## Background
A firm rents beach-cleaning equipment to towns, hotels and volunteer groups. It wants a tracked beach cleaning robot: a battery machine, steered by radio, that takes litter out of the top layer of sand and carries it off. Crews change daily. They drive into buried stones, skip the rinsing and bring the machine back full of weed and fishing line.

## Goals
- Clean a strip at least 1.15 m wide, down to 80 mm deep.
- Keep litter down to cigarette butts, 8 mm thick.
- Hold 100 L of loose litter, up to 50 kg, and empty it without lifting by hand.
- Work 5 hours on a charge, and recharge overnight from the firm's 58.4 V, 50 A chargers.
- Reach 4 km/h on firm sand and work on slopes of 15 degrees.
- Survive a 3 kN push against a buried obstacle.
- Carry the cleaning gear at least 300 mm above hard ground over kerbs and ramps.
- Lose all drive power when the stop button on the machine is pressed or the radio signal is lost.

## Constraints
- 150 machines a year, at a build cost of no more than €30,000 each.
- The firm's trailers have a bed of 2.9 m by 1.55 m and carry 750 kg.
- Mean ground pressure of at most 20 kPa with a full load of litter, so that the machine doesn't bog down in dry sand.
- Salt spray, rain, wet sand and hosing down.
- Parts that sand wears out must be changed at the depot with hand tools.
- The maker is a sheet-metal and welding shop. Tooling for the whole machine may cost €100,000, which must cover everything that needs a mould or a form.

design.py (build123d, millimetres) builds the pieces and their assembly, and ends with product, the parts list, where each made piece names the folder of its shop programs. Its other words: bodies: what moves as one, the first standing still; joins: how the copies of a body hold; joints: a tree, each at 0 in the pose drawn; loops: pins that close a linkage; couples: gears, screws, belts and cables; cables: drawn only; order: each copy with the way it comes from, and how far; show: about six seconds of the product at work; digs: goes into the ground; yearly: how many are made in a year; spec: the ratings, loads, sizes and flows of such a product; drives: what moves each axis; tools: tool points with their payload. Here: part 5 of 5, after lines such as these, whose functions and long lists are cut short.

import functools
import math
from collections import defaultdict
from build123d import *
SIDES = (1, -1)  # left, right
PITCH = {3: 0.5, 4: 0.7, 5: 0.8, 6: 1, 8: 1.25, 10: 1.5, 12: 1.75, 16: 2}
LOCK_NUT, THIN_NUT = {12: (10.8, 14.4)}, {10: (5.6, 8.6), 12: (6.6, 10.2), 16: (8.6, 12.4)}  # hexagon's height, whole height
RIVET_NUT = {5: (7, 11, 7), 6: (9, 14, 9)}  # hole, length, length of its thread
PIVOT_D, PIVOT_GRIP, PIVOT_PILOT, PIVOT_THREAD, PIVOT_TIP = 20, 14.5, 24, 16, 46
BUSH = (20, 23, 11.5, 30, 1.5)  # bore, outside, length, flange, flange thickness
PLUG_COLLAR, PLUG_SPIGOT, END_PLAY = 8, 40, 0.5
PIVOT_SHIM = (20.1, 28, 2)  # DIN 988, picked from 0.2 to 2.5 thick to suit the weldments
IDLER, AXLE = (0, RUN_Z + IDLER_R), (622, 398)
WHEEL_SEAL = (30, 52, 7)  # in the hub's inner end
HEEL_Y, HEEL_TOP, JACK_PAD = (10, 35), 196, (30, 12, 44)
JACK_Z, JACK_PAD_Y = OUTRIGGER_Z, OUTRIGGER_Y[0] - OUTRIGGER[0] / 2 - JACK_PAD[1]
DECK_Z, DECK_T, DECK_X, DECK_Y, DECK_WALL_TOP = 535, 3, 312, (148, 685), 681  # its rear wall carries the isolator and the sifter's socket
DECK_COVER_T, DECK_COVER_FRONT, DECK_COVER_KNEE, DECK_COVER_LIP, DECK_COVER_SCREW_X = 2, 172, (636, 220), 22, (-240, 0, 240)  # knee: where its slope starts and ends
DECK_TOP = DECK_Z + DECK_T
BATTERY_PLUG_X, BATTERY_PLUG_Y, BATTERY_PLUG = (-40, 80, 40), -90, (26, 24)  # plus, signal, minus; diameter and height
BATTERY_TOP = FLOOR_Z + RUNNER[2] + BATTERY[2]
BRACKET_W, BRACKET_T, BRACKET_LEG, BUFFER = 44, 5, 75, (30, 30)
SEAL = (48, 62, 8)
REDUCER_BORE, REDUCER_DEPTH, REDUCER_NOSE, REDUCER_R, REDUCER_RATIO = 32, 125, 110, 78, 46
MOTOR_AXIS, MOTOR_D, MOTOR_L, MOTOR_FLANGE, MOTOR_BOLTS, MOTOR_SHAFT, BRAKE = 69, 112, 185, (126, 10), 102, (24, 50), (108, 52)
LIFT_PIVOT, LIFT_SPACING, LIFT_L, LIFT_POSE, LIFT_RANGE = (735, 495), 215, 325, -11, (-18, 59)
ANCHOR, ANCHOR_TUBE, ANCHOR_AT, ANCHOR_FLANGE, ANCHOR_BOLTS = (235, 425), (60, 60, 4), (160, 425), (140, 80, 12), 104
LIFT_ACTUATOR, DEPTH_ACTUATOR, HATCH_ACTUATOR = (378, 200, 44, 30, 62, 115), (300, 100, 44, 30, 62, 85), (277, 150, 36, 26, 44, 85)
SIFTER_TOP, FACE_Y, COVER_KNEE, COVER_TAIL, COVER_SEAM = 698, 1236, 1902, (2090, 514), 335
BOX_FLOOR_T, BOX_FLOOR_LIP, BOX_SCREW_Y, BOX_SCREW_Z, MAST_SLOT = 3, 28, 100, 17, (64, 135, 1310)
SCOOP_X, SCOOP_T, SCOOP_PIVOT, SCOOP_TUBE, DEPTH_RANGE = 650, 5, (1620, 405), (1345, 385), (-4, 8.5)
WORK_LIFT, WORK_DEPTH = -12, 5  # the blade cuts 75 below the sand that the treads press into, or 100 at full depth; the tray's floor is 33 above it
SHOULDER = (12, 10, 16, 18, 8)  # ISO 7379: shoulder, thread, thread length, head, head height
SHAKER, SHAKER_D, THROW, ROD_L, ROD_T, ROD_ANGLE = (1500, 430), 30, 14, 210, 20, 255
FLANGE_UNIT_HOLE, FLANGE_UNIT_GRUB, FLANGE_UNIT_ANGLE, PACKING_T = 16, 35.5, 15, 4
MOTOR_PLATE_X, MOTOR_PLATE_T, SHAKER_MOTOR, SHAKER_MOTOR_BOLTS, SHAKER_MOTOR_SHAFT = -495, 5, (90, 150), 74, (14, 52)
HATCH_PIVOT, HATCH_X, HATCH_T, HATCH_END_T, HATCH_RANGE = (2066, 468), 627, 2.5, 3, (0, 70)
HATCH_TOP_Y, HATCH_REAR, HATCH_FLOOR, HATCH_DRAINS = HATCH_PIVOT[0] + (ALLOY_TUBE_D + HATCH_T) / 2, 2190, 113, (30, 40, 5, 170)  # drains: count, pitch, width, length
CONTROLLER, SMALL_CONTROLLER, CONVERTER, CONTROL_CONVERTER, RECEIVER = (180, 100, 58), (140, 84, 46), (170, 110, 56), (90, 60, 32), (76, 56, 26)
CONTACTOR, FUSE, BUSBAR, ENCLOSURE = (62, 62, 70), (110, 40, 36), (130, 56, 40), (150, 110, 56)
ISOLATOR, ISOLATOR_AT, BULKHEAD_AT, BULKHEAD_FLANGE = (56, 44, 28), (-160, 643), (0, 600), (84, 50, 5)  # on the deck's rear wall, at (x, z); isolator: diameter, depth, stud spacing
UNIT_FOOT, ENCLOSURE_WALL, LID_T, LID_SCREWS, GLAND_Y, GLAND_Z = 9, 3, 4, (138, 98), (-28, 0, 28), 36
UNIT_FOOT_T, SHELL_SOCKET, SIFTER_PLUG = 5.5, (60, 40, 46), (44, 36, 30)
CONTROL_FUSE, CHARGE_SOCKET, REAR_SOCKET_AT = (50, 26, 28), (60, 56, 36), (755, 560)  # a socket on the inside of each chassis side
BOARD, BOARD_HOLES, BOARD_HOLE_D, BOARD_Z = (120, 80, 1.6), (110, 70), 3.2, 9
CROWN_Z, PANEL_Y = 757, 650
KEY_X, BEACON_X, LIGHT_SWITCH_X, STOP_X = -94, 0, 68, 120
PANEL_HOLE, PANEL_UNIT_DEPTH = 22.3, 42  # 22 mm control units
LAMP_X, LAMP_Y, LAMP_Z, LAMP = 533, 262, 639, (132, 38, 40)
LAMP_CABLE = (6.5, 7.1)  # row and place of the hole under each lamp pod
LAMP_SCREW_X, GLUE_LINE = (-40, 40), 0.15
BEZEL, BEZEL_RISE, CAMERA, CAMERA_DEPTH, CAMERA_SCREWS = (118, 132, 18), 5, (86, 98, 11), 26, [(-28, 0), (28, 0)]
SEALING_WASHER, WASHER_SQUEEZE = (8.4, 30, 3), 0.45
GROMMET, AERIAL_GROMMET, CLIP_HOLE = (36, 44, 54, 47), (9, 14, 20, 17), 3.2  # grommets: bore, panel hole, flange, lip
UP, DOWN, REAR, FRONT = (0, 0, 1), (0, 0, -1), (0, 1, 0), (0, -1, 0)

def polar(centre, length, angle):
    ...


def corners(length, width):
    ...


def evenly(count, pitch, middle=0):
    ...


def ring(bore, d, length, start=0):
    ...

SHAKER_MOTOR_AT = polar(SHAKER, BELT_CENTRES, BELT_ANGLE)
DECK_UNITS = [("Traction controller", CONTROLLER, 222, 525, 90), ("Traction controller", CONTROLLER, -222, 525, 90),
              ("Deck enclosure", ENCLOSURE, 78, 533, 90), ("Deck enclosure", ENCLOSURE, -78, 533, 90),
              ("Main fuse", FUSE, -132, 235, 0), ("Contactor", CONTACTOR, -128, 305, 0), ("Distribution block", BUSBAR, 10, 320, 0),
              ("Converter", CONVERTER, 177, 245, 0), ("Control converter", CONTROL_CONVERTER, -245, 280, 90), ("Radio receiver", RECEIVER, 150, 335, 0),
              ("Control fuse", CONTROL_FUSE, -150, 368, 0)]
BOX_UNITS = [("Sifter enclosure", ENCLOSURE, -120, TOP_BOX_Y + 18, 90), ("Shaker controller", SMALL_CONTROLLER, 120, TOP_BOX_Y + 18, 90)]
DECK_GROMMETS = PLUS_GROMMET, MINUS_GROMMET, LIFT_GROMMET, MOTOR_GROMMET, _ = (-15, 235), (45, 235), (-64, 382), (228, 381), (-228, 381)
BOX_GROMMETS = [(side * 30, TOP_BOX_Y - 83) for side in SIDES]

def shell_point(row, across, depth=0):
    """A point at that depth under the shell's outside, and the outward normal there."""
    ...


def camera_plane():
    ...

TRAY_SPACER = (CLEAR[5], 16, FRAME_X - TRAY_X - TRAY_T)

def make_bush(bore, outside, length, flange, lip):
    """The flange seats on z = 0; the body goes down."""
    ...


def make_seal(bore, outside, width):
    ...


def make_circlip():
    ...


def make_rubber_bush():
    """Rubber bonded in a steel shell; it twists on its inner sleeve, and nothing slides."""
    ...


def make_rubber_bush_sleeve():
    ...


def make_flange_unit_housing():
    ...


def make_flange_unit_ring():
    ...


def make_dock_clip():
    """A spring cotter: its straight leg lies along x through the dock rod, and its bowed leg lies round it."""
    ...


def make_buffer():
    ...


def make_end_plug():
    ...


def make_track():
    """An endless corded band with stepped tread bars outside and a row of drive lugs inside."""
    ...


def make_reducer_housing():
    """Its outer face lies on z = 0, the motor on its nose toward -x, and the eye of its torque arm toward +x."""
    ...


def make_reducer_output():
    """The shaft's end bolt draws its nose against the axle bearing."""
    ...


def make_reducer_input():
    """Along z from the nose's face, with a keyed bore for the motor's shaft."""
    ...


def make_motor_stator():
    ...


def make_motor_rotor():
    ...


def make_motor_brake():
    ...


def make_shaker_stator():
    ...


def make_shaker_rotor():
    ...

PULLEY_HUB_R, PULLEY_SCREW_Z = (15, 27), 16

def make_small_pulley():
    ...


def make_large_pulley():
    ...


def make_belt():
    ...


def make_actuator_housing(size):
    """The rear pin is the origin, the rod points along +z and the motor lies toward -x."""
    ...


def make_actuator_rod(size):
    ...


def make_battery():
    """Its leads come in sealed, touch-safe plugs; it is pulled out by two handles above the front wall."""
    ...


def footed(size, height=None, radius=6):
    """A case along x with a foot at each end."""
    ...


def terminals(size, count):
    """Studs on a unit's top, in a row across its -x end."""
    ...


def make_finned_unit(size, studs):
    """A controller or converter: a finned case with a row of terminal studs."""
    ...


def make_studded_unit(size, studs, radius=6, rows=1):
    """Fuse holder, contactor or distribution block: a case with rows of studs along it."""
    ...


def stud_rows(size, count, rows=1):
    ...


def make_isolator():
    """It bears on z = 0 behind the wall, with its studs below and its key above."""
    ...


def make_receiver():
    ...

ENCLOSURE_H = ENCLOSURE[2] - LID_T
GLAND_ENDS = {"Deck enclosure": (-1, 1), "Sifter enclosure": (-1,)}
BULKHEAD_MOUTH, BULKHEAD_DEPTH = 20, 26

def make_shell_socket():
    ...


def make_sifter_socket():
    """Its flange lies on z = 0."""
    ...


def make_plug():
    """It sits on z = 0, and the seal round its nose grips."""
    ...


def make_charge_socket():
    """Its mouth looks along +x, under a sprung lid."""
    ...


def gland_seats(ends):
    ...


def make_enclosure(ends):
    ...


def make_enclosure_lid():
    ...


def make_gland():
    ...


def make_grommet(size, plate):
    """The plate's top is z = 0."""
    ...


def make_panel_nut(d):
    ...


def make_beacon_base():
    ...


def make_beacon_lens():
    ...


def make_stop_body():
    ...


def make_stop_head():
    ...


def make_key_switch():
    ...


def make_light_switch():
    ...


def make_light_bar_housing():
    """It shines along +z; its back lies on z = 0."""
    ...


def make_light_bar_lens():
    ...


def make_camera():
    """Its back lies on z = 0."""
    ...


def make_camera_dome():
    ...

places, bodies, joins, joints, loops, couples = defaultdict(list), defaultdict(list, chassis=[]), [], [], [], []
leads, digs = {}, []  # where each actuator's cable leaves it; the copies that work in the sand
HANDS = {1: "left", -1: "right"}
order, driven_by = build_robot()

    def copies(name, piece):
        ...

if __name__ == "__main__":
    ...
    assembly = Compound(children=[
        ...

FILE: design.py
        *copies("Tray spacer", ring(*TRAY_SPACER)),  # Tray spacer
        *copies("Pivot bush", make_bush(*BUSH)),  # Pivot bush
        *copies("Pivot shim", ring(*PIVOT_SHIM)),  # Pivot shim
        *copies("Rubber bush", make_rubber_bush()),  # Rubber bush
        *copies("Rubber bush sleeve", make_rubber_bush_sleeve()),  # Rubber bush sleeve
        *copies("Shaft seal", make_seal(*SEAL)),  # Shaft seal
        *copies("Wheel seal", make_seal(*WHEEL_SEAL)),  # Wheel seal
        *copies("Axle circlip", make_circlip()),  # Axle circlip
        *copies("Flange unit housing", make_flange_unit_housing()),  # Flange unit housing
        *copies("Flange unit ring", make_flange_unit_ring()),  # Flange unit ring
        *copies("Dock clip", make_dock_clip()),  # Dock clip
        *copies("Rubber mount", make_buffer()),  # Rubber mount
        *copies("Sealing washer", ring(*SEALING_WASHER)),  # Sealing washer
        *copies("End plug", make_end_plug()),  # End plug
        *copies("Grommet", make_grommet(GROMMET, DECK_T)),  # Grommet
        *copies("Aerial grommet", make_grommet(AERIAL_GROMMET, DECK_COVER_T)),  # Aerial grommet
        *copies("Track", make_track()),  # Track
        *copies("Reducer housing", make_reducer_housing()),  # Reducer housing
        *copies("Reducer output", make_reducer_output()),  # Reducer output
        *copies("Reducer input", make_reducer_input()),  # Reducer input
        *copies("Motor stator", make_motor_stator()),  # Motor stator
        *copies("Motor brake", make_motor_brake()),  # Motor brake
        *copies("Motor rotor", make_motor_rotor()),  # Motor rotor
        *copies("Shaker stator", make_shaker_stator()),  # Shaker stator
        *copies("Shaker rotor", make_shaker_rotor()),  # Shaker rotor
        *copies("Small pulley", make_small_pulley()),  # Small pulley
        *copies("Large pulley", make_large_pulley()),  # Large pulley
        *copies("Belt", make_belt()),  # Belt
        *copies("Lift actuator housing", make_actuator_housing(LIFT_ACTUATOR)),  # Lift actuator housing
        *copies("Lift actuator rod", make_actuator_rod(LIFT_ACTUATOR)),  # Lift actuator rod
        *copies("Depth actuator housing", make_actuator_housing(DEPTH_ACTUATOR)),  # Depth actuator housing
        *copies("Depth actuator rod", make_actuator_rod(DEPTH_ACTUATOR)),  # Depth actuator rod
        *copies("Hatch actuator housing", make_actuator_housing(HATCH_ACTUATOR)),  # Hatch actuator housing
        *copies("Hatch actuator rod", make_actuator_rod(HATCH_ACTUATOR)),  # Hatch actuator rod
        *copies("Battery", make_battery()),  # Battery
        *copies("Traction controller", make_finned_unit(CONTROLLER, 5)),  # Traction controller
        *copies("Shaker controller", make_finned_unit(SMALL_CONTROLLER, 5)),  # Shaker controller
        *copies("Converter", make_finned_unit(CONVERTER, 4)),  # Converter
        *copies("Control converter", footed(CONTROL_CONVERTER)),  # Control converter
        *copies("Main fuse", make_studded_unit(FUSE, 2)),  # Main fuse
        *copies("Isolator", make_isolator()),  # Isolator
        *copies("Contactor", make_studded_unit(CONTACTOR, 2, 28)),  # Contactor
        *copies("Distribution block", make_studded_unit(BUSBAR, 5, rows=2)),  # Distribution block
        *copies("Radio receiver", make_receiver()),  # Radio receiver
        *copies("Deck enclosure", make_enclosure(GLAND_ENDS["Deck enclosure"])),  # Deck enclosure
        *copies("Sifter enclosure", make_enclosure(GLAND_ENDS["Sifter enclosure"])),  # Sifter enclosure
        *copies("Sifter socket", make_sifter_socket()),  # Sifter socket
        *copies("Sifter plug", make_plug()),  # Sifter plug
        *copies("Shell socket", make_shell_socket()),  # Shell socket
        *copies("Shell plug", make_plug()),  # Shell plug
        *copies("Charge socket", make_charge_socket()),  # Charge socket
        *copies("Control fuse", make_studded_unit(CONTROL_FUSE, 2)),  # Control fuse
        *copies("Enclosure lid", make_enclosure_lid()),  # Enclosure lid
        *copies("Cable gland", make_gland()),  # Cable gland
        *copies("Beacon base", make_beacon_base()),  # Beacon base
        *copies("Beacon lens", make_beacon_lens()),  # Beacon lens
        *copies("Stop button body", make_stop_body()),  # Stop button body
        *copies("Stop button head", make_stop_head()),  # Stop button head
        *copies("Key switch", make_key_switch()),  # Key switch
        *copies("Light switch", make_light_switch()),  # Light switch
        *copies("Panel nut M22", make_panel_nut(22)),  # Panel nut M22
        *copies("Panel nut M16", make_panel_nut(16)),  # Panel nut M16
        *copies("Light bar housing", make_light_bar_housing()),  # Light bar housing
        *copies("Light bar lens", make_light_bar_lens()),  # Light bar lens
        *copies("Camera", make_camera()),  # Camera
        *copies("Camera dome", make_camera_dome()),  # Camera dome
    ])


def made(name, material, finish, **words):
    return {"folder": name.lower().replace(" ", "_"), "material": material, "finish": finish, **words}


def bought(name, material, finish, grams=None, **words):
    return {"bought": name, "material": material, "finish": finish, **({"grams": grams} if grams else {}), **words}


def thread(d, start, end, male=False, pitch=None):
    return {"male": male, "d": d, "pitch": pitch or PITCH[d], "from": list(start), "to": list(end)}


def enclosure_threads(ends):
    return ([thread(3, (*at, BOARD_Z), (*at, BOARD_Z - 7)) for at in corners(*BOARD_HOLES)] + [thread(4, (*at, ENCLOSURE_H), (*at, ENCLOSURE_H - 12)) for at in corners(*LID_SCREWS)]
            + [thread(20, seat.position, (seat * Pos(0, 0, -ENCLOSURE_WALL)).position, pitch=1.5) for seat in gland_seats(ends)])


WHITE, WHITE_PLASTIC, BLACK, BRONZE_GREY = "white paint", "white plastic", "black paint", "#57534c paint"
pieces = {
    "Shell": made("Shell", "ASA", WHITE_PLASTIC),
    "Camera bezel": made("Camera bezel", "PA12", WHITE),
    "Left lamp pod": made("Left lamp pod", "PA12", WHITE),
    "Right lamp pod": made("Right lamp pod", "PA12", WHITE),
    "Chassis side": made("Chassis side", "mild steel S235", BLACK),
    "Belly pan": made("Belly pan", "mild steel S235", BLACK),
    "Front wall": made("Front wall", "mild steel S235", BLACK),
    "Cross tube": made("Cross tube", "mild steel S235", BLACK),
    "Battery stop": made("Battery stop", "mild steel S235", BLACK),
    "Battery clamp": made("Battery clamp", "mild steel S235", BLACK),
    "Deck rail": made("Deck rail", "mild steel S235", BLACK),
    "Deck": made("Deck", "mild steel S235", BLACK),
    "Front shell bracket": made("Front shell bracket", "mild steel S235", BLACK),
    "Rear shell bracket": made("Rear shell bracket", "mild steel S235", BLACK),
    "Anchor tube": made("Anchor tube", "mild steel S235", BLACK),
    "Anchor flange": made("Anchor flange", "mild steel S235", BLACK),
    "Anchor lug": made("Anchor lug", "mild steel S235", BLACK),
    "Wheel beam": made("Wheel beam", "mild steel S235", BLACK),
    "Jack pad": made("Jack pad", "mild steel S235", BLACK),
    "Pinch pad": made("Pinch pad", "mild steel S235", BLACK),
    "Track guide": made("Track guide", "structural steel S355", BLACK),
    "Outrigger": made("Outrigger", "mild steel S235", BLACK),
    "Outrigger foot": made("Outrigger foot", "mild steel S235", BLACK),
    "Hitch brace": made("Hitch brace", "mild steel S235", BLACK),
    "Slider": made("Slider", "structural steel S355", BLACK, threads=[thread(12, (0, HEEL_Y[0], JACK_Z), (0, HEEL_Y[1], JACK_Z))]),
    "Guide disc": made("Guide disc", "structural steel S355", BLACK),
    "Spindle": made("Spindle", "structural steel S355", BLACK),
    "Rear spindle": made("Rear spindle", "structural steel S355", BLACK),
    "Sprocket disc": made("Sprocket disc", "structural steel S355", BLACK),
    "Lift tube": made("Lift tube", "structural steel S355", BLACK),
    "Link tube": made("Link tube", "structural steel S355", BLACK),
    "Hitch tube": made("Hitch tube", "structural steel S355", BLACK),
    "Lift crank": made("Lift crank", "structural steel S355", BLACK),
    "Lift link": made("Lift link", "structural steel S355", BLACK),
    "Hitch plate": made("Hitch plate", "structural steel S355", BLACK),
    "Knuckle": made("Knuckle", "structural steel S355", BRONZE_GREY),
    "Strut": made("Strut", "structural steel S355", BRONZE_GREY),
    "Strut foot": made("Strut foot", "structural steel S355", BRONZE_GREY),
    "Leg": made("Leg", "mild steel S235", BRONZE_GREY),
    "Axle housing": made("Axle housing", "steel C45", "zinc steel"),
    "Sprocket hub": made("Sprocket hub", "steel C45", "zinc steel"),
    "Eccentric": made("Eccentric", "steel C45", "zinc steel"),
    "Shaker shaft": made("Shaker shaft", "steel C45", "zinc steel"),
    "Dock rod": made("Dock rod", "steel C45", "zinc steel"),
    "Drive shaft": made("Drive shaft", "alloy steel 42CrMo4", "zinc steel"),
    "Shaft washer": made("Shaft washer", "mild steel S235", "zinc steel"),
    "Packing plate": made("Packing plate", "mild steel S235", "zinc steel"),
    "Counterweight": made("Counterweight", "mild steel S235", "zinc steel"),
    "Rocker": made("Rocker", "mild steel S235", "zinc steel"),
    "Shaker rod": made("Shaker rod", "mild steel S235", "zinc steel"),
    "Tie bar": made("Tie bar", "aluminium 6061-T6", "aluminium"),
    "Blade carrier": made("Blade carrier", "structural steel S355", "zinc steel"),
    "Box floor": made("Box floor", "mild steel S235", "zinc steel"),
    "Hub cap": made("Hub cap", "aluminium 6061-T6", "aluminium"),
    "Idler": made("Idler", "PA6-GF30", "black plastic"),
    "Road wheel": made("Road wheel", "PA6-GF30", "black plastic"),
    "Wheel cap": made("Wheel cap", "HDPE", "black plastic"),
    "Sprocket": made("Sprocket", "HDPE", "black plastic"),
    "Wrap sleeve": made("Wrap sleeve", "HDPE", "black plastic"),
    "Battery runner": made("Battery runner", "HDPE", "black plastic"),
    "Idler tyre": made("Idler tyre", "rubber NR", "black rubber"),
    "Road tyre": made("Road tyre", "rubber NR", "black rubber"),
    "Pivot pin": made("Pivot pin", "stainless steel 316", "stainless steel", threads=[thread(PIVOT_THREAD, (0, 0, -PIVOT_PILOT - 4), (0, 0, -PIVOT_TIP), True)]),
    "Tube plug": made("Tube plug", "structural steel S355", BLACK, threads=[thread(PIVOT_THREAD, (0, 0, -PIVOT_PILOT), (0, 0, -PLUG_COLLAR - PLUG_SPIGOT))]),
    "Alloy plug": made("Alloy plug", "aluminium 6061-T6", WHITE, threads=[thread(PIVOT_THREAD, (0, 0, -PIVOT_PILOT), (0, 0, -PLUG_COLLAR - PLUG_SPIGOT))]),
    "Side frame": made("Side frame", "mild steel S235", WHITE),
    "Front beam": made("Front beam", "mild steel S235", WHITE),
    "Beam back": made("Beam back", "mild steel S235", WHITE),
    "Front top tube": made("Front top tube", "mild steel S235", WHITE),
    "Rear top tube": made("Rear top tube", "mild steel S235", WHITE),
    "Hatch anchor": made("Hatch anchor", "mild steel S235", WHITE),
    "Hatch hanger": made("Hatch hanger", "mild steel S235", WHITE),
    "Frame tube": made("Frame tube", "mild steel S235", WHITE),
    "Motor plate": made("Motor plate", "mild steel S235", WHITE),
    "Tray wall": made("Tray wall", "aluminium 5052-H32", WHITE),
    "Tray end": made("Tray end", "aluminium 5052-H32", WHITE),
    "Hatch tube": made("Hatch tube", "aluminium 6061-T6", WHITE),
    "Sill tube": made("Sill tube", "aluminium 6061-T6", WHITE),
    "Hatch wall": made("Hatch wall", "aluminium 5052-H32", WHITE),
    "Hatch end": made("Hatch end", "aluminium 5052-H32", WHITE),
    "Dock rib": made("Dock rib", "structural steel S355", WHITE),
    "Dock gusset": made("Dock gusset", "structural steel S355", WHITE),
    "Dock lug": made("Dock lug", "structural steel S355", WHITE),
    "Dock guide": made("Dock guide", "structural steel S355", WHITE),
    "Scoop tube": made("Scoop tube", "structural steel S355", WHITE),
    "Hook bar": made("Hook bar", "structural steel S355", WHITE),
    "Mast": made("Mast", "structural steel S355", WHITE),
    "Scoop plate": made("Scoop plate", "structural steel S355", WHITE),
    "Deflector": made("Deflector", "structural steel S355", WHITE),
    "Deflector foot": made("Deflector foot", "structural steel S355", WHITE),
    "Depth lug": made("Depth lug", "structural steel S355", WHITE),
    "Hatch lever": made("Hatch lever", "aluminium 6061-T6", WHITE),
    "Side panel": made("Side panel", "aluminium 5052-H32", WHITE),
    "Side cover": made("Side cover", "aluminium 5052-H32", WHITE),
    "Middle cover": made("Middle cover", "aluminium 5052-H32", WHITE),
    "Cover rib": made("Cover rib", "aluminium 5052-H32", WHITE),
    "Box hood": made("Box hood", "aluminium 5052-H32", WHITE),
    "Box end": made("Box end", "ASA", WHITE_PLASTIC),
    "Belt guard": made("Belt guard", "aluminium 5052-H32", "aluminium"),
    "Guard shoe": made("Guard shoe", "aluminium 5052-H32", "aluminium"),
    "Deck cover": made("Deck cover", "aluminium 5052-H32", "aluminium"),
    "Deck cover end": made("Deck cover end", "aluminium 5052-H32", "aluminium"),
    "Mesh panel": made("Mesh panel", "stainless steel 304", "stainless steel"),
    "Screen cheek": made("Screen cheek", "stainless steel 304", "stainless steel"),
    "Screen rib": made("Screen rib", "stainless steel 304", "stainless steel"),
    "Screen stringer": made("Screen stringer", "stainless steel 304", "stainless steel"),
    "Screen panel": made("Screen panel", "stainless steel 304", "stainless steel"),
    "Screen chute": made("Screen chute", "stainless steel 304", "stainless steel"),
    "Blade": made("Blade", "wear steel 450 HB", "grey paint"),
    "Wear strip": made("Wear strip", "wear steel 450 HB", "grey paint"),
    "Main board": made("Main board", "FR4", "green"),
    "Actuator board": made("Actuator board", "FR4", "green"),
    "Bolt M8x12": {"bought": "ISO4017 M8x12", "finish": "stainless steel"},
    "Bolt M8x16": {"bought": "ISO4017 M8x16", "finish": "stainless steel"},
    "Bolt M10x20": {"bought": "ISO4017 M10x20", "finish": "stainless steel"},
    "Bolt M10x25": {"bought": "ISO4017 M10x25", "finish": "stainless steel"},
    "Bolt M12x30": {"bought": "ISO4017 M12x30", "finish": "stainless steel"},
    "Bolt M12x35": {"bought": "ISO4017 M12x35", "finish": "stainless steel"},
    "Bolt M12x40": {"bought": "ISO4017 M12x40", "finish": "stainless steel"},
    "Bolt M12x45": {"bought": "ISO4017 M12x45", "finish": "stainless steel"},
    "Bolt M12x50": {"bought": "ISO4017 M12x50", "finish": "stainless steel"},
    "Bolt M12x55": {"bought": "ISO4017 M12x55", "finish": "stainless steel"},
    "Bolt M12x110": {"bought": "ISO4017 M12x110", "finish": "stainless steel"},
    "Bolt M12x150": {"bought": "ISO4017 M12x150", "finish": "stainless steel"},
    "Button screw M4x12": {"bought": "ISO7380 M4x12", "finish": "stainless steel"},
    "Button screw M5x10": {"bought": "ISO7380 M5x10", "finish": "stainless steel"},
    "Button screw M5x12": {"bought": "ISO7380 M5x12", "finish": "stainless steel"},
    "Button screw M5x45": {"bought": "ISO7380 M5x45", "finish": "stainless steel"},
    "Button screw M6x8": {"bought": "ISO7380 M6x8", "finish": "stainless steel"},
    "Button screw M6x16": {"bought": "ISO7380 M6x16", "finish": "stainless steel"},
    "Button screw M6x20": {"bought": "ISO7380 M6x20", "finish": "stainless steel"},
    "Button screw M8x16": {"bought": "ISO7380 M8x16", "finish": "blackened steel"},
    "Button screw M8x20": {"bought": "ISO7380 M8x20", "finish": "stainless steel"},
    "Button screw M10x25": {"bought": "ISO7380 M10x25", "finish": "stainless steel"},
    "Cap screw M3x6": {"bought": "ISO4762 M3x6", "finish": "stainless steel"},
    "Cap screw M5x12": {"bought": "ISO4762 M5x12", "finish": "stainless steel"},
    "Cap screw M5x16": {"bought": "ISO4762 M5x16", "finish": "stainless steel"},
    "Cap screw M8x20": {"bought": "ISO4762 M8x20", "finish": "stainless steel"},
    "Countersunk screw M6x12": {"bought": "ISO10642 M6x12", "finish": "stainless steel"},
    "Countersunk screw M8x20": {"bought": "ISO10642 M8x20", "finish": "stainless steel"},
    "Set screw M6x6": {"bought": "ISO4026 M6x6", "finish": "stainless steel"},
    "Set screw M6x10": {"bought": "ISO4026 M6x10", "finish": "stainless steel"},
    "Set screw M8x16": {"bought": "ISO4026 M8x16", "finish": "stainless steel"},
    "Lock nut M12": {"bought": "ISO7040 M12", "finish": "stainless steel"},
    "Lock nut M10": bought("thin nylon-insert lock nut M10, 8.6 high", "stainless steel", "stainless steel", threads=[thread(10, (0, 0, 0), (0, 0, THIN_NUT[10][1]))]),
    "Thin lock nut M12": bought("thin nylon-insert lock nut M12, 10.2 high", "stainless steel", "stainless steel", threads=[thread(12, (0, 0, 0), (0, 0, THIN_NUT[12][1]))]),
    "Lock nut M16": bought("thin nylon-insert lock nut M16, 12.4 high", "stainless steel", "stainless steel", threads=[thread(16, (0, 0, 0), (0, 0, THIN_NUT[16][1]))]),
    "Rivet nut M5": bought("knurled flush rivet nut M5", "stainless steel", "stainless steel", threads=[thread(5, (0, 0, RIVET_NUT[5][2] - RIVET_NUT[5][1]), (0, 0, -RIVET_NUT[5][1]))]),
    "Rivet nut M6": bought("knurled flush rivet nut M6", "stainless steel", "stainless steel", threads=[thread(6, (0, 0, RIVET_NUT[6][2] - RIVET_NUT[6][1]), (0, 0, -RIVET_NUT[6][1]))]),
    "Washer M16": bought("heavy washer 17 x 32 x 5", "stainless steel", "stainless steel"),
    "Nut M12": {"bought": "ISO4032 M12", "finish": "stainless steel"},
    "Washer M12": {"bought": "ISO7089 M12", "finish": "stainless steel"},
    "Washer M10": {"bought": "ISO7089 M10", "finish": "stainless steel"},
    "Dowel": {"bought": "ISO2338 10x30", "finish": "stainless steel"},
    "Dock handle": {"bought": "ISO2338 10x100", "finish": "stainless steel"},
    "Shoulder screw 12x30": bought("shoulder screw 12 x 30, M10, ISO 7379", "stainless steel", "stainless steel", threads=[thread(SHOULDER[1], (0, 0, 0), (0, 0, -SHOULDER[2]), True)]),
    "Sprocket sleeve": bought("spacer sleeve 12.5 x 20 x 60", "stainless steel", "stainless steel"),
    "Key 10x8x80": bought("parallel key DIN 6885 A 10 x 8 x 80", "steel C45", "steel"),
    "Key 12x8x80": bought("parallel key DIN 6885 A 12 x 8 x 80", "steel C45", "steel"),
    "Key 8x7x40": bought("parallel key DIN 6885 A 8 x 7 x 40", "steel C45", "steel"),
    "Key 8x7x32": bought("parallel key DIN 6885 A 8 x 7 x 32", "steel C45", "steel"),
    "Motor key": bought("parallel key DIN 6885 A 8 x 7 x 40", "steel C45", "steel"),
    "Wheel bearing inner ring": bought("sealed ball bearing 6205-2RS", "bearing steel 100Cr6", "steel", 34),
    "Wheel bearing outer ring": bought("sealed ball bearing 6205-2RS", "bearing steel 100Cr6", "steel", 94),
    "Axle bearing inner ring": bought("sealed self-aligning ball bearing 2208-2RS, clearance C3", "bearing steel 100Cr6", "steel", 130),
    "Axle bearing outer ring": bought("sealed self-aligning ball bearing 2208-2RS, clearance C3", "bearing steel 100Cr6", "steel", 370),
    "Hub bearing inner ring": bought("sealed self-aligning ball bearing 2206-2RS", "bearing steel 100Cr6", "steel", 65),
    "Hub bearing outer ring": bought("sealed self-aligning ball bearing 2206-2RS", "bearing steel 100Cr6", "steel", 195),
    "Rod bearing inner ring": bought("sealed ball bearing 6013-2RS, clearance C3", "bearing steel 100Cr6", "steel", 120),
    "Rod bearing outer ring": bought("sealed ball bearing 6013-2RS, clearance C3", "bearing steel 100Cr6", "steel", 320),
    "Bearing spacer": bought("spacer sleeve 25 x 32 x 4", "steel", "zinc steel"),
    "Bush spacer": bought("spacer sleeve 12.5 x 24 x 8", "stainless steel", "stainless steel"),
    "Bush shim": bought("shim washer 12.5 x 24 x 2", "stainless steel", "stainless steel"),
    "Tray spacer": bought("spacer sleeve 5.5 x 16 x 39", "aluminium", "aluminium"),
    "Pivot bush": bought("flanged composite bush 20 x 23 x 11.5, flange 30", "bronze with PTFE lining", "bronze"),
    "Pivot shim": bought("shim ring 20 x 28 x 2, DIN 988", "stainless steel", "stainless steel"),
    "Rubber bush": bought("bonded rubber-metal bush 12 x 30 x 20 x 24, 15 degrees of twist", "rubber", "black rubber", 32),
    "Rubber bush sleeve": bought("bonded rubber-metal bush 12 x 30 x 20 x 24, 15 degrees of twist", "steel", "zinc steel", 26),
    "Shaft seal": bought("double-lip shaft seal 48 x 62 x 8", "rubber NBR", "black rubber"),
    "Wheel seal": bought("double-lip shaft seal 30 x 52 x 7", "rubber NBR", "black rubber"),
    "Axle circlip": bought("internal circlip 80 x 2.5, DIN 472", "spring steel", "blackened steel", flexible=True),
    "Flange unit housing": bought("oval flanged bearing unit UCFL206", "cast iron", "green paint", 790),
    "Flange unit ring": bought("oval flanged bearing unit UCFL206", "bearing steel 100Cr6", "steel", 140, threads=[thread(6, (SHAKER_D / 2, 0, FLANGE_UNIT_GRUB), (20, 0, FLANGE_UNIT_GRUB))]),
    "Dock clip": bought("spring cotter R-clip 3 mm for a 20 mm rod, DIN 11024", "stainless spring steel 301", "stainless steel", flexible=True),
    "Rubber mount": bought("rubber buffer mount 30 x 30 M8, two tapped holes", "rubber", "black rubber", 48, threads=[thread(8, (0, 0, 0), (0, 0, 12)), thread(8, (0, 0, BUFFER[1]), (0, 0, BUFFER[1] - 12))]),
    "Sealing washer": bought("sealing washer 8.4 x 30 x 3", "silicone", "#7a2030 rubber"),
    "End plug": bought("ribbed tube plug 50 x 50", "LDPE", "black plastic"),
    "Grommet": bought("rubber grommet 36 x 44 x 3", "rubber EPDM", "black rubber"),
    "Aerial grommet": bought("rubber grommet 9 x 14 x 2", "rubber EPDM", "black rubber"),
    "Track": bought("rubber track 270 x 98.2 x 28, corded, with drive lugs", "rubber", "black rubber", 17000),
    "Reducer housing": bought("helical-bevel reducer gearbox 46:1, 400 N m, hollow shaft 32, with torque arm", "cast iron", "grey paint", 11500, threads=[thread(8, (-REDUCER_NOSE, y, z - MOTOR_AXIS), (14 - REDUCER_NOSE, y, z - MOTOR_AXIS)) for y, z in corners(MOTOR_BOLTS, MOTOR_BOLTS)]),
    "Reducer output": bought("helical-bevel reducer gearbox 46:1, 400 N m, hollow shaft 32, with torque arm", "steel", "steel", 3000),
    "Reducer input": bought("helical-bevel reducer gearbox 46:1, 400 N m, hollow shaft 32, with torque arm", "steel", "steel", 600),
    "Motor stator": bought("brushless motor 48 V, 2 kW, 3000 rpm, with Hall sensors, thermistor and 24 V 8 N m spring brake", "aluminium", "aluminium", 7500),
    "Motor brake": bought("brushless motor 48 V, 2 kW, 3000 rpm, with Hall sensors, thermistor and 24 V 8 N m spring brake", "steel", "black paint", 2200),
    "Motor rotor": bought("brushless motor 48 V, 2 kW, 3000 rpm, with Hall sensors, thermistor and 24 V 8 N m spring brake", "steel", "steel", 3200),
    "Shaker stator": bought("brushless motor 48 V, 750 W, 3000 rpm, with Hall sensors", "aluminium", "aluminium", 3300, threads=[thread(6, (*at, 0), (*at, -12)) for at in corners(SHAKER_MOTOR_BOLTS, SHAKER_MOTOR_BOLTS)]),
    "Shaker rotor": bought("brushless motor 48 V, 750 W, 3000 rpm, with Hall sensors", "steel", "steel", 1300),
    "Small pulley": bought("timing pulley HTD 5M, 18 teeth, bore 14", "aluminium", "aluminium", threads=[thread(6, (PULLEY_HUB_R[0], 0, PULLEY_SCREW_Z), (7, 0, PULLEY_SCREW_Z))]),
    "Large pulley": bought("timing pulley HTD 5M, 90 teeth, bore 30, keyway 8", "aluminium", "aluminium", threads=[thread(6, (PULLEY_HUB_R[1], 0, PULLEY_SCREW_Z), (18.3, 0, PULLEY_SCREW_Z))]),
    "Belt": bought("timing belt round-tooth 5 mm, 15 wide, endless, 635 long", "rubber", "black rubber", 33),
    "Lift actuator housing": bought("electric linear actuator 24 V, 6000 N, 15 mm/s, stroke 200, IP66, self-locking, with potentiometer, end switches and overload cut-out", "aluminium", "dark grey paint", 3800),
    "Lift actuator rod": bought("electric linear actuator 24 V, 6000 N, 15 mm/s, stroke 200, IP66, self-locking, with potentiometer, end switches and overload cut-out", "stainless steel", "chrome", 1300),
    "Depth actuator housing": bought("electric linear actuator 24 V, 6000 N, 10 mm/s, stroke 100, IP66, self-locking, with potentiometer, end switches and overload cut-out", "aluminium", "dark grey paint", 3400),
    "Depth actuator rod": bought("electric linear actuator 24 V, 6000 N, 10 mm/s, stroke 100, IP66, self-locking, with potentiometer, end switches and overload cut-out", "stainless steel", "chrome", 1000),
    "Hatch actuator housing": bought("electric linear actuator 24 V, 2500 N, 15 mm/s, stroke 150, IP66, self-locking, with potentiometer, end switches and overload cut-out", "aluminium", "dark grey paint", 1700),
    "Hatch actuator rod": bought("electric linear actuator 24 V, 2500 N, 15 mm/s, stroke 150, IP66, self-locking, with potentiometer, end switches and overload cut-out", "stainless steel", "chrome", 600),
    "Battery": bought("lithium iron phosphate battery 51.2 V 230 Ah, in an IP67 steel case with handles, sealed plugs, a 250 A fuse, protection board and thermistors", "steel", "dark grey paint", 100000),
    "Traction controller": bought("brushless motor controller 48 V 100 A, CAN, with brake output", "aluminium", "aluminium", 1400),
    "Shaker controller": bought("brushless motor controller 48 V 35 A, CAN", "aluminium", "aluminium", 700),
    "Converter": bought("dc converter 48 V to 24 V, 60 A", "aluminium", "aluminium", 1700),
    "Control converter": bought("potted dc converter 48 V to 24 V, 6 A", "aluminium", "aluminium", 300),
    "Main fuse": bought("fuse holder with 200 A 80 V fuse", "PA6-GF30 V0", "black plastic", 200),
    "Isolator": bought("battery isolator switch 250 A with a removable key, IP67", "PA6-GF30 V0", "red plastic", 300, threads=[thread(22, (0, 0, 0), (0, 0, 16), True, 1.5)]),
    "Contactor": bought("sealed contactor 250 A with a mirror contact, and a precharge relay with its 47 ohm resistor, 24 V coils", "PA6-GF30 V0", "black plastic", 480),
    "Distribution block": bought("fused distribution block 250 A with minus busbar", "PA6-GF30 V0", "black plastic", 450),
    "Radio receiver": bought("radio control receiver and video link 2.4 GHz, 24 V 3 W, with two stop relays in series", "ABS", "black plastic", 150),
    "Deck enclosure": bought("die-cast enclosure 150 x 110 x 56, IP66, six M20 entries", "aluminium", "grey paint", threads=enclosure_threads(GLAND_ENDS["Deck enclosure"])),
    "Sifter enclosure": bought("die-cast enclosure 150 x 110 x 56, IP66, three M20 entries", "aluminium", "grey paint", threads=enclosure_threads(GLAND_ENDS["Sifter enclosure"])),
    "Sifter socket": bought("keyed bulkhead socket, 4 x 40 A and 2 signal poles, IP67", "PA6-GF30 V0", "black plastic", 110),
    "Sifter plug": bought("keyed plug, 4 x 40 A and 2 signal poles, IP67", "PA6-GF30 V0", "black plastic", 70),
    "Shell socket": bought("keyed 18-way socket, 5 A, IP67", "PA6-GF30 V0", "black plastic", 90),
    "Shell plug": bought("keyed 18-way plug, 5 A, IP67", "PA6-GF30 V0", "black plastic", 60),
    "Charge socket": bought("touch-safe charge socket 80 A with a pilot contact and a sprung lid, IP67, for a 58.4 V 50 A charger", "PC V0", "black plastic", 150),
    "Control fuse": bought("fuse holder with 5 A 80 V fuse", "PA6-GF30 V0", "black plastic", 40),
    "Enclosure lid": bought("lid with gasket for die-cast enclosure 150 x 110", "aluminium", "grey paint"),
    "Cable gland": bought("cable gland M20 x 1.5, IP68, with an insert for one or two cables", "PA6", "black plastic", threads=[thread(20, (0, 0, 0), (0, 0, -8), True, 1.5)]),
    "Beacon base": bought("flashing LED beacon 24 V 3 W, amber", "PC", "black plastic", 90, threads=[thread(22, (0, 0, 0), (0, 0, -16), True, 1.5)]),
    "Beacon lens": bought("flashing LED beacon 24 V 3 W, amber", "PC", "#e67a10 plastic", 30),
    "Stop button body": bought("emergency stop button 22 mm, 47 mm head, twist release, 2 NC, IP66", "PA6", "black plastic", 45, threads=[thread(22, (0, 0, 0), (0, 0, -16), True, 1.5)]),
    "Stop button head": bought("emergency stop button 22 mm, 47 mm head, twist release, 2 NC, IP66", "PA6", "#c01830 plastic", 15),
    "Key switch": bought("key switch 22 mm, 24 V 10 A, with a rain shroud, IP66", "PA6", "black plastic", 70, threads=[thread(22, (0, 0, 0), (0, 0, -16), True, 1.5)]),
    "Light switch": bought("latching push switch 16 mm, 24 V 3 A", "PA6", "black plastic", 20, threads=[thread(16, (0, 0, 0), (0, 0, -16), True, 1.5)]),
    "Panel nut M22": bought("panel nut M22 x 1.5", "PA6", "black plastic", threads=[thread(22, (0, 0, 0), (0, 0, -6), pitch=1.5)]),
    "Panel nut M16": bought("panel nut M16 x 1.5", "PA6", "black plastic", threads=[thread(16, (0, 0, 0), (0, 0, -6), pitch=1.5)]),
    "Light bar housing": bought("LED light bar 24 V 18 W, IP67", "aluminium", "black paint", 260, threads=[thread(5, (x, 3, 0), (x, 3, 10)) for x in LAMP_SCREW_X]),
    "Light bar lens": bought("LED light bar 24 V 18 W, IP67", "PC", "#e8e8e0 plastic", 20),
    "Camera": bought("wide-angle camera 24 V 3 W, IP67", "ABS", "black plastic", 180, threads=[thread(4, (*at, 0), (*at, 10)) for at in CAMERA_SCREWS]),
    "Camera dome": bought("wide-angle camera 24 V 3 W, IP67", "PC", "#14243c plastic", 10),
}

# ---- Cables
RED_CORE, BLACK_CORE, ORANGE_CORE, GREY_CORE = "red rubber", "black rubber", "orange rubber", "grey rubber"
BOX_FLOOR_TOP = SIFTER_TOP + BOX_FLOOR_T
PANEL_TERMINAL_Z = CROWN_Z - PANEL_UNIT_DEPTH
BOARD_PLUG_INSET, GLAND_LEAD = 35, 48  # from an enclosure's end wall in to the plugs on its board, and out to the first bend


def cable(d, finish, *way):
    """A cable along these corners, each rounded to 3.1 diameters. A body's name puts the corners after it on that body."""
    body, points = "chassis", []
    for item in way:
        if isinstance(item, str):
            body = item
        else:
            points.append((body, Vector(item)))
    legs = [(b - a).normalized() for (_, a), (_, b) in zip(points, points[1:])]
    through = [(*points[0], legs[0])]
    for (body, corner), before, after in zip(points[1:], legs, legs[1:]):
        back = 3.1 * d * math.tan(math.radians(before.get_angle(after) / 2))
        through += [(body, corner - before * back, before), (body, corner + after * back, after)] if back > 2 else [(body, corner, after)]
    through.append((*points[-1], legs[-1]))
    return {"d": d, "finish": finish, "through": [[body, [round(v, 2) for v in at], [round(v, 3) for v in along]] for body, at, along in through]}


def studs(unit, points, floor=DECK_TOP):
    """The tops of a unit's terminal studs, from the robot's right to its left."""
    _, size, x, y, angle = unit
    return sorted(tuple((Pos(x, y, floor) * Rot(Z=angle) * Pos(*at, size[2])).position) for at in points)


def above(point, z):
    return point[0], point[1], z


def arch(d, finish, start, end, z):
    return cable(d, finish, start, above(start, z), above(end, z), end)


def out_of(unit, end, gland, shift=0, floor=DECK_TOP):
    """From a plug on an enclosure's board out through a gland at its front (-1) or rear (1); glands count from right to left."""
    _, size, x, y, _ = unit
    x, wall = x + GLAND_Y[gland] + shift, y + end * size[0] / 2
    return [(x, wall - end * BOARD_PLUG_INSET, floor + BOARD_Z + BOARD[2]), (x, wall - end * BOARD_PLUG_INSET, floor + GLAND_Z), (x, wall + end * GLAND_LEAD, floor + GLAND_Z)]


def into_actuator(name):
    return [f"{name} case", (leads[name] * Pos(0, 0, 30)).position, leads[name].position]

def from_battery(plug, grommet, shift=0):
    """From one of its plugs back over the anchor tube to below a grommet in the deck."""
    start, z = (BATTERY_PLUG_X[plug], BATTERY_PLUG_Y, BATTERY_TOP + BATTERY_PLUG[1]), ANCHOR_AT[1] + ANCHOR_TUBE[1] / 2 + 6
    return [start, above(start, z), (grommet[0] + shift, grommet[1], z)]


def wire_power():
    """The battery's leads and the 51 V and 24 V wires under the deck cover."""
    left, right, _, bridges, fuse, contactor, block, converter, control, _, small_fuse = DECK_UNITS
    (fuse_out, fuse_in), (control_out, control_in) = studs(fuse, stud_rows(FUSE, 2)), studs(small_fuse, stud_rows(CONTROL_FUSE, 2))
    relay, rails, supply = studs(contactor, stud_rows(CONTACTOR, 2)), studs(block, stud_rows(BUSBAR, 5, 2)), studs(converter, terminals(CONVERTER, 4))
    switch = [(ISOLATOR_AT[0] + way * ISOLATOR[2] / 2, DECK_Y[1] - DECK_T - ISOLATOR[1] - 12, ISOLATOR_AT[1]) for way in (-1, 1)]
    minus, plus, back, top = rails[0::2], rails[1::2], REAR_SOCKET_AT[0] - CHARGE_SOCKET[0] / 2, DECK_TOP + CONTROL_CONVERTER[2]
    common = studs(right, terminals(CONTROLLER, 5))[3]
    run = [cable(11, RED_CORE, *from_battery(0, PLUS_GROMMET), (*PLUS_GROMMET, 625), above(fuse_in, 625), fuse_in),
           cable(11, BLACK_CORE, *from_battery(2, MINUS_GROMMET, -6), (MINUS_GROMMET[0] - 6, MINUS_GROMMET[1], 625), above(minus[0], 625), minus[0]),
           cable(11, RED_CORE, fuse_out, above(fuse_out, ISOLATOR_AT[1]), switch[0]), cable(11, RED_CORE, switch[1], above(relay[0], ISOLATOR_AT[1]), relay[0]),
           arch(11, RED_CORE, relay[1], plus[0], 644), arch(6, RED_CORE, plus[4], supply[1], 632), arch(6, BLACK_CORE, minus[4], supply[0], 618),
           cable(11, RED_CORE, (-288, back, 563), (-288, 345, 563), (-288, 345, 657), above(relay[0], 657), relay[0]),  # from the charge socket
           cable(11, BLACK_CORE, (-288, back, 577), (-288, 520, 577), (-288, 520, 660), above(common, 660), common),
           arch(3, RED_CORE, relay[0], control_in, 620), arch(3, RED_CORE, control_out, (control[2], control[3] + 20, top), 600),
           cable(3, BLACK_CORE, minus[0], above(minus[0], 600), (-70, 265, 600), (control[2], 265, 600), (control[2], 265, top))]
    for k, (finish, way) in enumerate(((RED_CORE, 1), (BLACK_CORE, -1))):
        lead, stud = out_of(bridges, -1, 0, 3.1 * way)[::-1], (plus, minus)[k][2]
        run += [cable(6, finish, supply[3 - k], above(supply[3 - k], 672), (lead[0][0], 395 - 12 * k, 672), (lead[0][0], 395 - 12 * k, lead[0][2]), *lead[1:]),
                cable(6, finish, stud, above(stud, 606 + 12 * k), (7 * way, 450, 606 + 12 * k), (7 * way, 600, 606), (7 * way, DECK_Y[1] - BULKHEAD_DEPTH, 606))]
    for side, controller, feed in ((1, left, 3), (-1, right, 1)):
        row = studs(controller, terminals(CONTROLLER, 5))[::side]
        for finish, start, end, z in ((RED_CORE, plus[feed], row[0], 628), (BLACK_CORE, minus[feed], row[1], 660)):
            run.append(cable(9, finish, start, above(start, z), (side * 70, 425, z), above(end, z), end))
    return run


def wire_tractor():
    left, right, main, bridges, _, contactor, _, _, control, receiver, _ = DECK_UNITS
    level, back, coil = DECK_TOP + GLAND_Z, REAR_SOCKET_AT[0] - SHELL_SOCKET[0] / 2, contactor[3] + CONTACTOR[1] / 2

    def gland(unit, end, k, shift=0):
        return out_of(unit, end, k, shift)[:2]

    def into_main(k, shift, y):
        lead = gland(main, -1, k, shift)[::-1]
        return [(lead[0][0], y, level), *lead]

    run = [cable(6, GREY_CORE, *from_battery(1, MINUS_GROMMET, 8), (MINUS_GROMMET[0] + 8, MINUS_GROMMET[1], level), (83, 275, level), *into_main(1, 0, 400)),
           cable(5, GREY_CORE, (-225, control[3] + CONTROL_CONVERTER[0] / 2, 553), (-225, 346, 553), (-90, 346, 553), (-55, 357, 553), (47, 357, 553), *into_main(0, -3, 400)),
           cable(5, GREY_CORE, (contactor[2], coil, 584), (contactor[2], 357, 584), (53, 357, 584), *into_main(0, 3, 400)),
           cable(6, GREY_CORE, (135, receiver[3] + RECEIVER[1] / 2, 554), (135, 382, 554), *into_main(2, -3.1, 412)),
           cable(6, GREY_CORE, (186, left[3] - CONTROLLER[0] / 2, 578), (186, 412, 578), *into_main(2, 3.1, 416)),
           cable(6, GREY_CORE, *gland(bridges, 1, 0), (-106, 650, level), (-186, 650, level), (-186, right[3] + CONTROLLER[0] / 2, level)),
           cable(6, GREY_CORE, *gland(main, 1, 0, -2.6), (47.4, 648, level), (-50, 648, level), *gland(bridges, 1, 2)[::-1]),
           cable(8, GREY_CORE, *gland(bridges, 1, 1), (-78, 666, level), (-SIFTER_PLUG[1] / 2 - 4, 666, 592)),
           cable(4, GREY_CORE, *gland(main, 1, 0, 3.4), (53.4, 650, level), (53.4, 672, 556), (-274, 664, 556), (-274, 682, 564), (-274, back, 564)),  # to the charge socket's pilot
           cable(7, GREY_CORE, *gland(main, 1, 1), (78, 660, level), (272, 660, level), (272, back, level)),
           cable(6, GREY_CORE, *gland(main, 1, 2), (106, 648, level), (282, 645, 562), (282, back, 562)),
           cable(5, GREY_CORE, (receiver[2] + RECEIVER[0] / 2, 318, 556), (292, 318, 556), (292, 600, 564), (292, back, 564))]
    (x, y), box_top = MOTOR_GROMMET, AXLE[1] + MOTOR_D / 2 + 19
    for side, controller, k in ((1, left, 2), (-1, right, 1)):
        row, face = studs(controller, terminals(CONTROLLER, 5))[::side], controller[3] - CONTROLLER[0] / 2
        run += [cable(8, ORANGE_CORE, stud, above(stud, 626), (side * (x + shift), y - 4, 626), (side * (x + shift), y - 4, box_top)) for stud, shift in zip(row[2:], evenly(3, 9))]
        run += [cable(7, GREY_CORE, (side * x, face, 566), (side * x, y + 9, 566), (side * x, y + 9, box_top)),
                cable(5, GREY_CORE, (side * (x - 18), 374, box_top), (side * (x - 18), 374, 492), (side * x, 300, 492), (side * x, 300, AXLE[1] + BRAKE[0] / 2))]
        start, down = gland(bridges, -1, k), (LIFT_GROMMET[0] + 7 * side, LIFT_GROMMET[1])
        run.append(cable(8, BLACK_CORE, *start, (start[1][0], 425, level), (*down, level), (*down, 490), (side * 66, 490, 470), *into_actuator(f"{HANDS[side]} lift")))
    return run


def wire_shell():
    """Its seven leads end in one plug, so that it lifts off with them."""
    lens, y, back = camera_plane(), REAR_SOCKET_AT[0] + SHELL_SOCKET[0] / 2 + SIFTER_PLUG[0], LAMP_Y + LAMP[1]
    ways = [[(x, PANEL_Y, 696), (x, PANEL_Y, PANEL_TERMINAL_Z)] for x in (KEY_X, BEACON_X, LIGHT_SWITCH_X, STOP_X)]
    ways.append([*(shell_point(row, place, 30)[0] for row, place in ((9, 1.6), (6.2, 0.9), (5.2, 0.5))), *(lens.offset(-CAMERA_DEPTH - depth).origin for depth in (30, 0))])
    for side in SIDES:
        ways.append([(side * 320, 700, 700), (side * 340, 480, 680), *(shell_point(LAMP_CABLE[0], side * LAMP_CABLE[1], depth)[0] for depth in (30, -12)),
                     (side * LAMP_X, back + 14, LAMP_Z + 3), (side * LAMP_X, back, LAMP_Z + 3)])
    run = []
    for k, way in enumerate(ways):
        x, z, turn = 271 + 6 * (k % 3), REAR_SOCKET_AT[1] + 6 * (1 - k // 3), y + 16 + 5 * (k // 3)
        run.append(cable(4, GREY_CORE, (x, y, z), (x, turn, z), (x, turn, 682 + 5 * (k // 3)), (x, 790, 696), *way))
    return run


def wire_sifter():
    bridges, controller = BOX_UNITS
    row, (left, y), (right, _) = studs(controller, terminals(SMALL_CONTROLLER, 5), BOX_FLOOR_TOP), *BOX_GROMMETS
    plug = DECK_Y[1] + BULKHEAD_MOUTH + SIFTER_PLUG[0], BULKHEAD_AT[1]

    def along_lift(x, to):
        """It runs between the lift cranks, and crosses in front of the hitch in a bow that the lift's travel takes up."""
        return [(x, *plug), (x, 790, plug[1]), "lift arms", (x - 70, *polar(LIFT_PIVOT, 150, LIFT_POSE)), (x - 70, *polar(LIFT_PIVOT, 258 - x, LIFT_POSE)),
                "sifter", (x + 85, 1000 - x, 490), (x + 85, 1008 - x, 572 + x), (to, y - 6, 590)]

    def down_from(gland, x, dy):
        start = out_of(bridges, -1, gland, floor=BOX_FLOOR_TOP)
        return [*start[:2], (start[2][0], y - 22, start[2][2]), (x, y + dy, start[2][2] + 40 - 20 * gland)]

    def from_rear_plug(beside, shift):
        """From a plug at the far end of the board forward to the first gland."""
        _, turn, lead = out_of(bridges, -1, 0, shift, BOX_FLOOR_TOP)
        x, rear = bridges[2] + beside, bridges[3] + 46
        return [(x, rear, BOX_FLOOR_TOP + BOARD_Z + BOARD[2]), (x, rear, turn[2]), turn, (lead[0], y - 22, lead[2])]

    motor_box = (MOTOR_PLATE_X + MOTOR_PLATE_T / 2 + 0.62 * SHAKER_MOTOR[1] + 28, SHAKER_MOTOR_AT[0] + SHAKER_MOTOR[0] / 2 + 11, SHAKER_MOTOR_AT[1] + 17)
    return [*(cable(6, finish, *along_lift(x, left + shift), (left + shift, y - 6, z), above(stud, z), stud)
              for finish, x, shift, z, stud in ((RED_CORE, 2, -9, 776, row[0]), (BLACK_CORE, 9, -2, 767, row[1]))),
            cable(7, GREY_CORE, *along_lift(-6, right), down_from(0, right, -6)[-1], *from_rear_plug(26, 2.5)[::-1]),
            cable(4, GREY_CORE, "sifter", *from_rear_plug(-18, -4), (-152, y - 22, 810), (150, y - 22, 810), (150, y - 22, 720), (150, controller[3] - SMALL_CONTROLLER[0] / 2, 720)),
            cable(7, BLACK_CORE, "sifter", *down_from(1, right - 6, 6), (right - 6, y + 6, 622), (-70, 1310, 622), (-70, 1390, 650), *into_actuator("depth")),
            cable(7, BLACK_CORE, "sifter", *down_from(2, right + 6, 6), (right + 6, y + 6, 606), (-85, 1310, 606), (-85, 1700, 606), (-70, 1870, 450), *into_actuator("hatch")),
            cable(11, ORANGE_CORE, "sifter", row[3], above(row[3], 800), (left + 6, y + 9, 800), (left + 6, y + 9, 612), (80, 1310, 612), (80, 1500, 640),
                  "scoop", (-120, 1600, 640), (-250, *motor_box[1:]), motor_box)]


# Rails
#   51.2 V from the battery, which has its own fuse, through the 200 A fuse, isolator, contactor and fused distribution block (35 mm2): each traction controller
#     100 A peak (25 mm2), the converter 32 A (10 mm2), and through the sifter's socket the shaker controller 35 A peak (10 mm2).
#     The charge socket and the 5 A control fuse lie between isolator and contactor; the battery's protection board ends the charge.
#   24 V for the actuators, 60 A from the converter (10 mm2) to the deck's actuator board: two bridges of 15 A at most, each behind a 20 A fuse.
#     Behind a third it goes on with the CAN bus to the sifter's actuator board, which runs one actuator at a time: 45 A in all.
#   24 V for control, 6 A from the control converter through the key switch to the main board: 3 A with lamps, beacon, camera, receiver and coils. No motor draws on it.
#   5 V from each board's regulator for its controller and the potentiometers.
# Loads and inputs
#   Track motors: three phases from their controller (16 mm2); Hall sensors, thermistor and the 24 V brake come from it in one grey cable.
#   Lift actuators, 10 A each: the two transistor bridges of the deck's actuator board. Depth, 8 A, and hatch, 5 A: those of the sifter's. Their potentiometers share those cables.
#     The bridges ramp up and down and measure their current; the lift's two are held in step by their potentiometers, and both stop if one lags.
#   Shaker motor: phases and Hall sensors from the shaker controller in one orange cable; its current limit stops a jammed screen.
#   Contactor and precharge coils, 24 V: through both contacts of the stop button and the radio receiver's stop relays, each to its transistor on the main board.
#     When they drop, every drive loses its supply and the brakes close. The relays open on the transmitter's stop button and when its signal is lost.
#     The board closes the contactor only on a start from the transmitter: with the loop shut, the mirror contact showing it open, no charger on the pilot, and the bus precharged.
#   Light bars, beacon and light switch: the main board, through the shell's plug. The camera is fed and read through it by the radio receiver's video link.
#   Battery protection board, radio receiver, traction controllers, shaker controller and actuator boards: the main board, the drives over CAN.
#     The bus has 120 ohms on the main board and, by its jumper, on the sifter's actuator board. The transmitter shows the battery's charge.
# Ties on stick-on bases hold the cables every 150 mm and beside each plug; they are no pieces here
cables = wire_power() + wire_tractor() + wire_shell() + wire_sifter()

product = {
    "name": "Tracked beach cleaning robot",
    "yearly": 150,
    "pieces": pieces,
    "bodies": dict(bodies),
    "joins": joins,
    "joints": joints,
    "loops": loops,
    "couples": couples,
    # Two like actuators share the lift, and "by" names the left one; the "brake" of lift, depth and hatch is their self-locking screw
    "drives": [*[{"joint": f"{hand} track", "by": driven_by[f"{hand} track"], "rated": 270, "peak": 400, "speed": 385, "brake": True} for hand in HANDS.values()],
               {"joint": "lift", "by": driven_by["lift"], "rated": 1300, "peak": 1700, "speed": 6, "brake": True},
               {"joint": "depth", "by": driven_by["depth"], "rated": 1550, "peak": 1650, "speed": 2, "brake": True},
               {"joint": "vibration", "by": driven_by["vibration"], "rated": 11, "peak": 22, "speed": 3060},
               {"joint": "hatch", "by": driven_by["hatch"], "rated": 255, "peak": 310, "speed": 7.5, "brake": True}],
    "tools": [{"on": "Hatch wall-1", "at": [0, 2000, HATCH_FLOOR], "payload_kg": 50}],  # 100 L of wet litter
    "cables": cables,
    "digs": digs,
    "order": order,
    "show": [{"move": {"lift": WORK_LIFT, "depth": WORK_DEPTH, "hatch": 0}, "seconds": 1},
             {"move": {"left track": 360, "right track": 360, "vibration": 2520, "lift": WORK_LIFT, "depth": WORK_DEPTH, "hatch": 0}, "seconds": 2.5, "steady": True},
             {"move": {"lift": LIFT_RANGE[1], "depth": DEPTH_RANGE[0], "hatch": 0}, "seconds": 1.5},
             {"move": {"lift": LIFT_RANGE[1], "depth": DEPTH_RANGE[0], "hatch": HATCH_RANGE[1]}, "seconds": 1},
             {"move": {"lift": 0, "depth": 0, "hatch": 0}, "seconds": 1.2}],
    "spec": {"grams": 650000, "size": [2600, 1300, 900], "volts": 51.2, "run_hours": 5,
             "loads": [{"on": "Blade-1", "newtons": 3000, "way": list(REAR)}, {"on": "Hatch wall-1", "newtons": 500, "way": list(DOWN)}]},
}
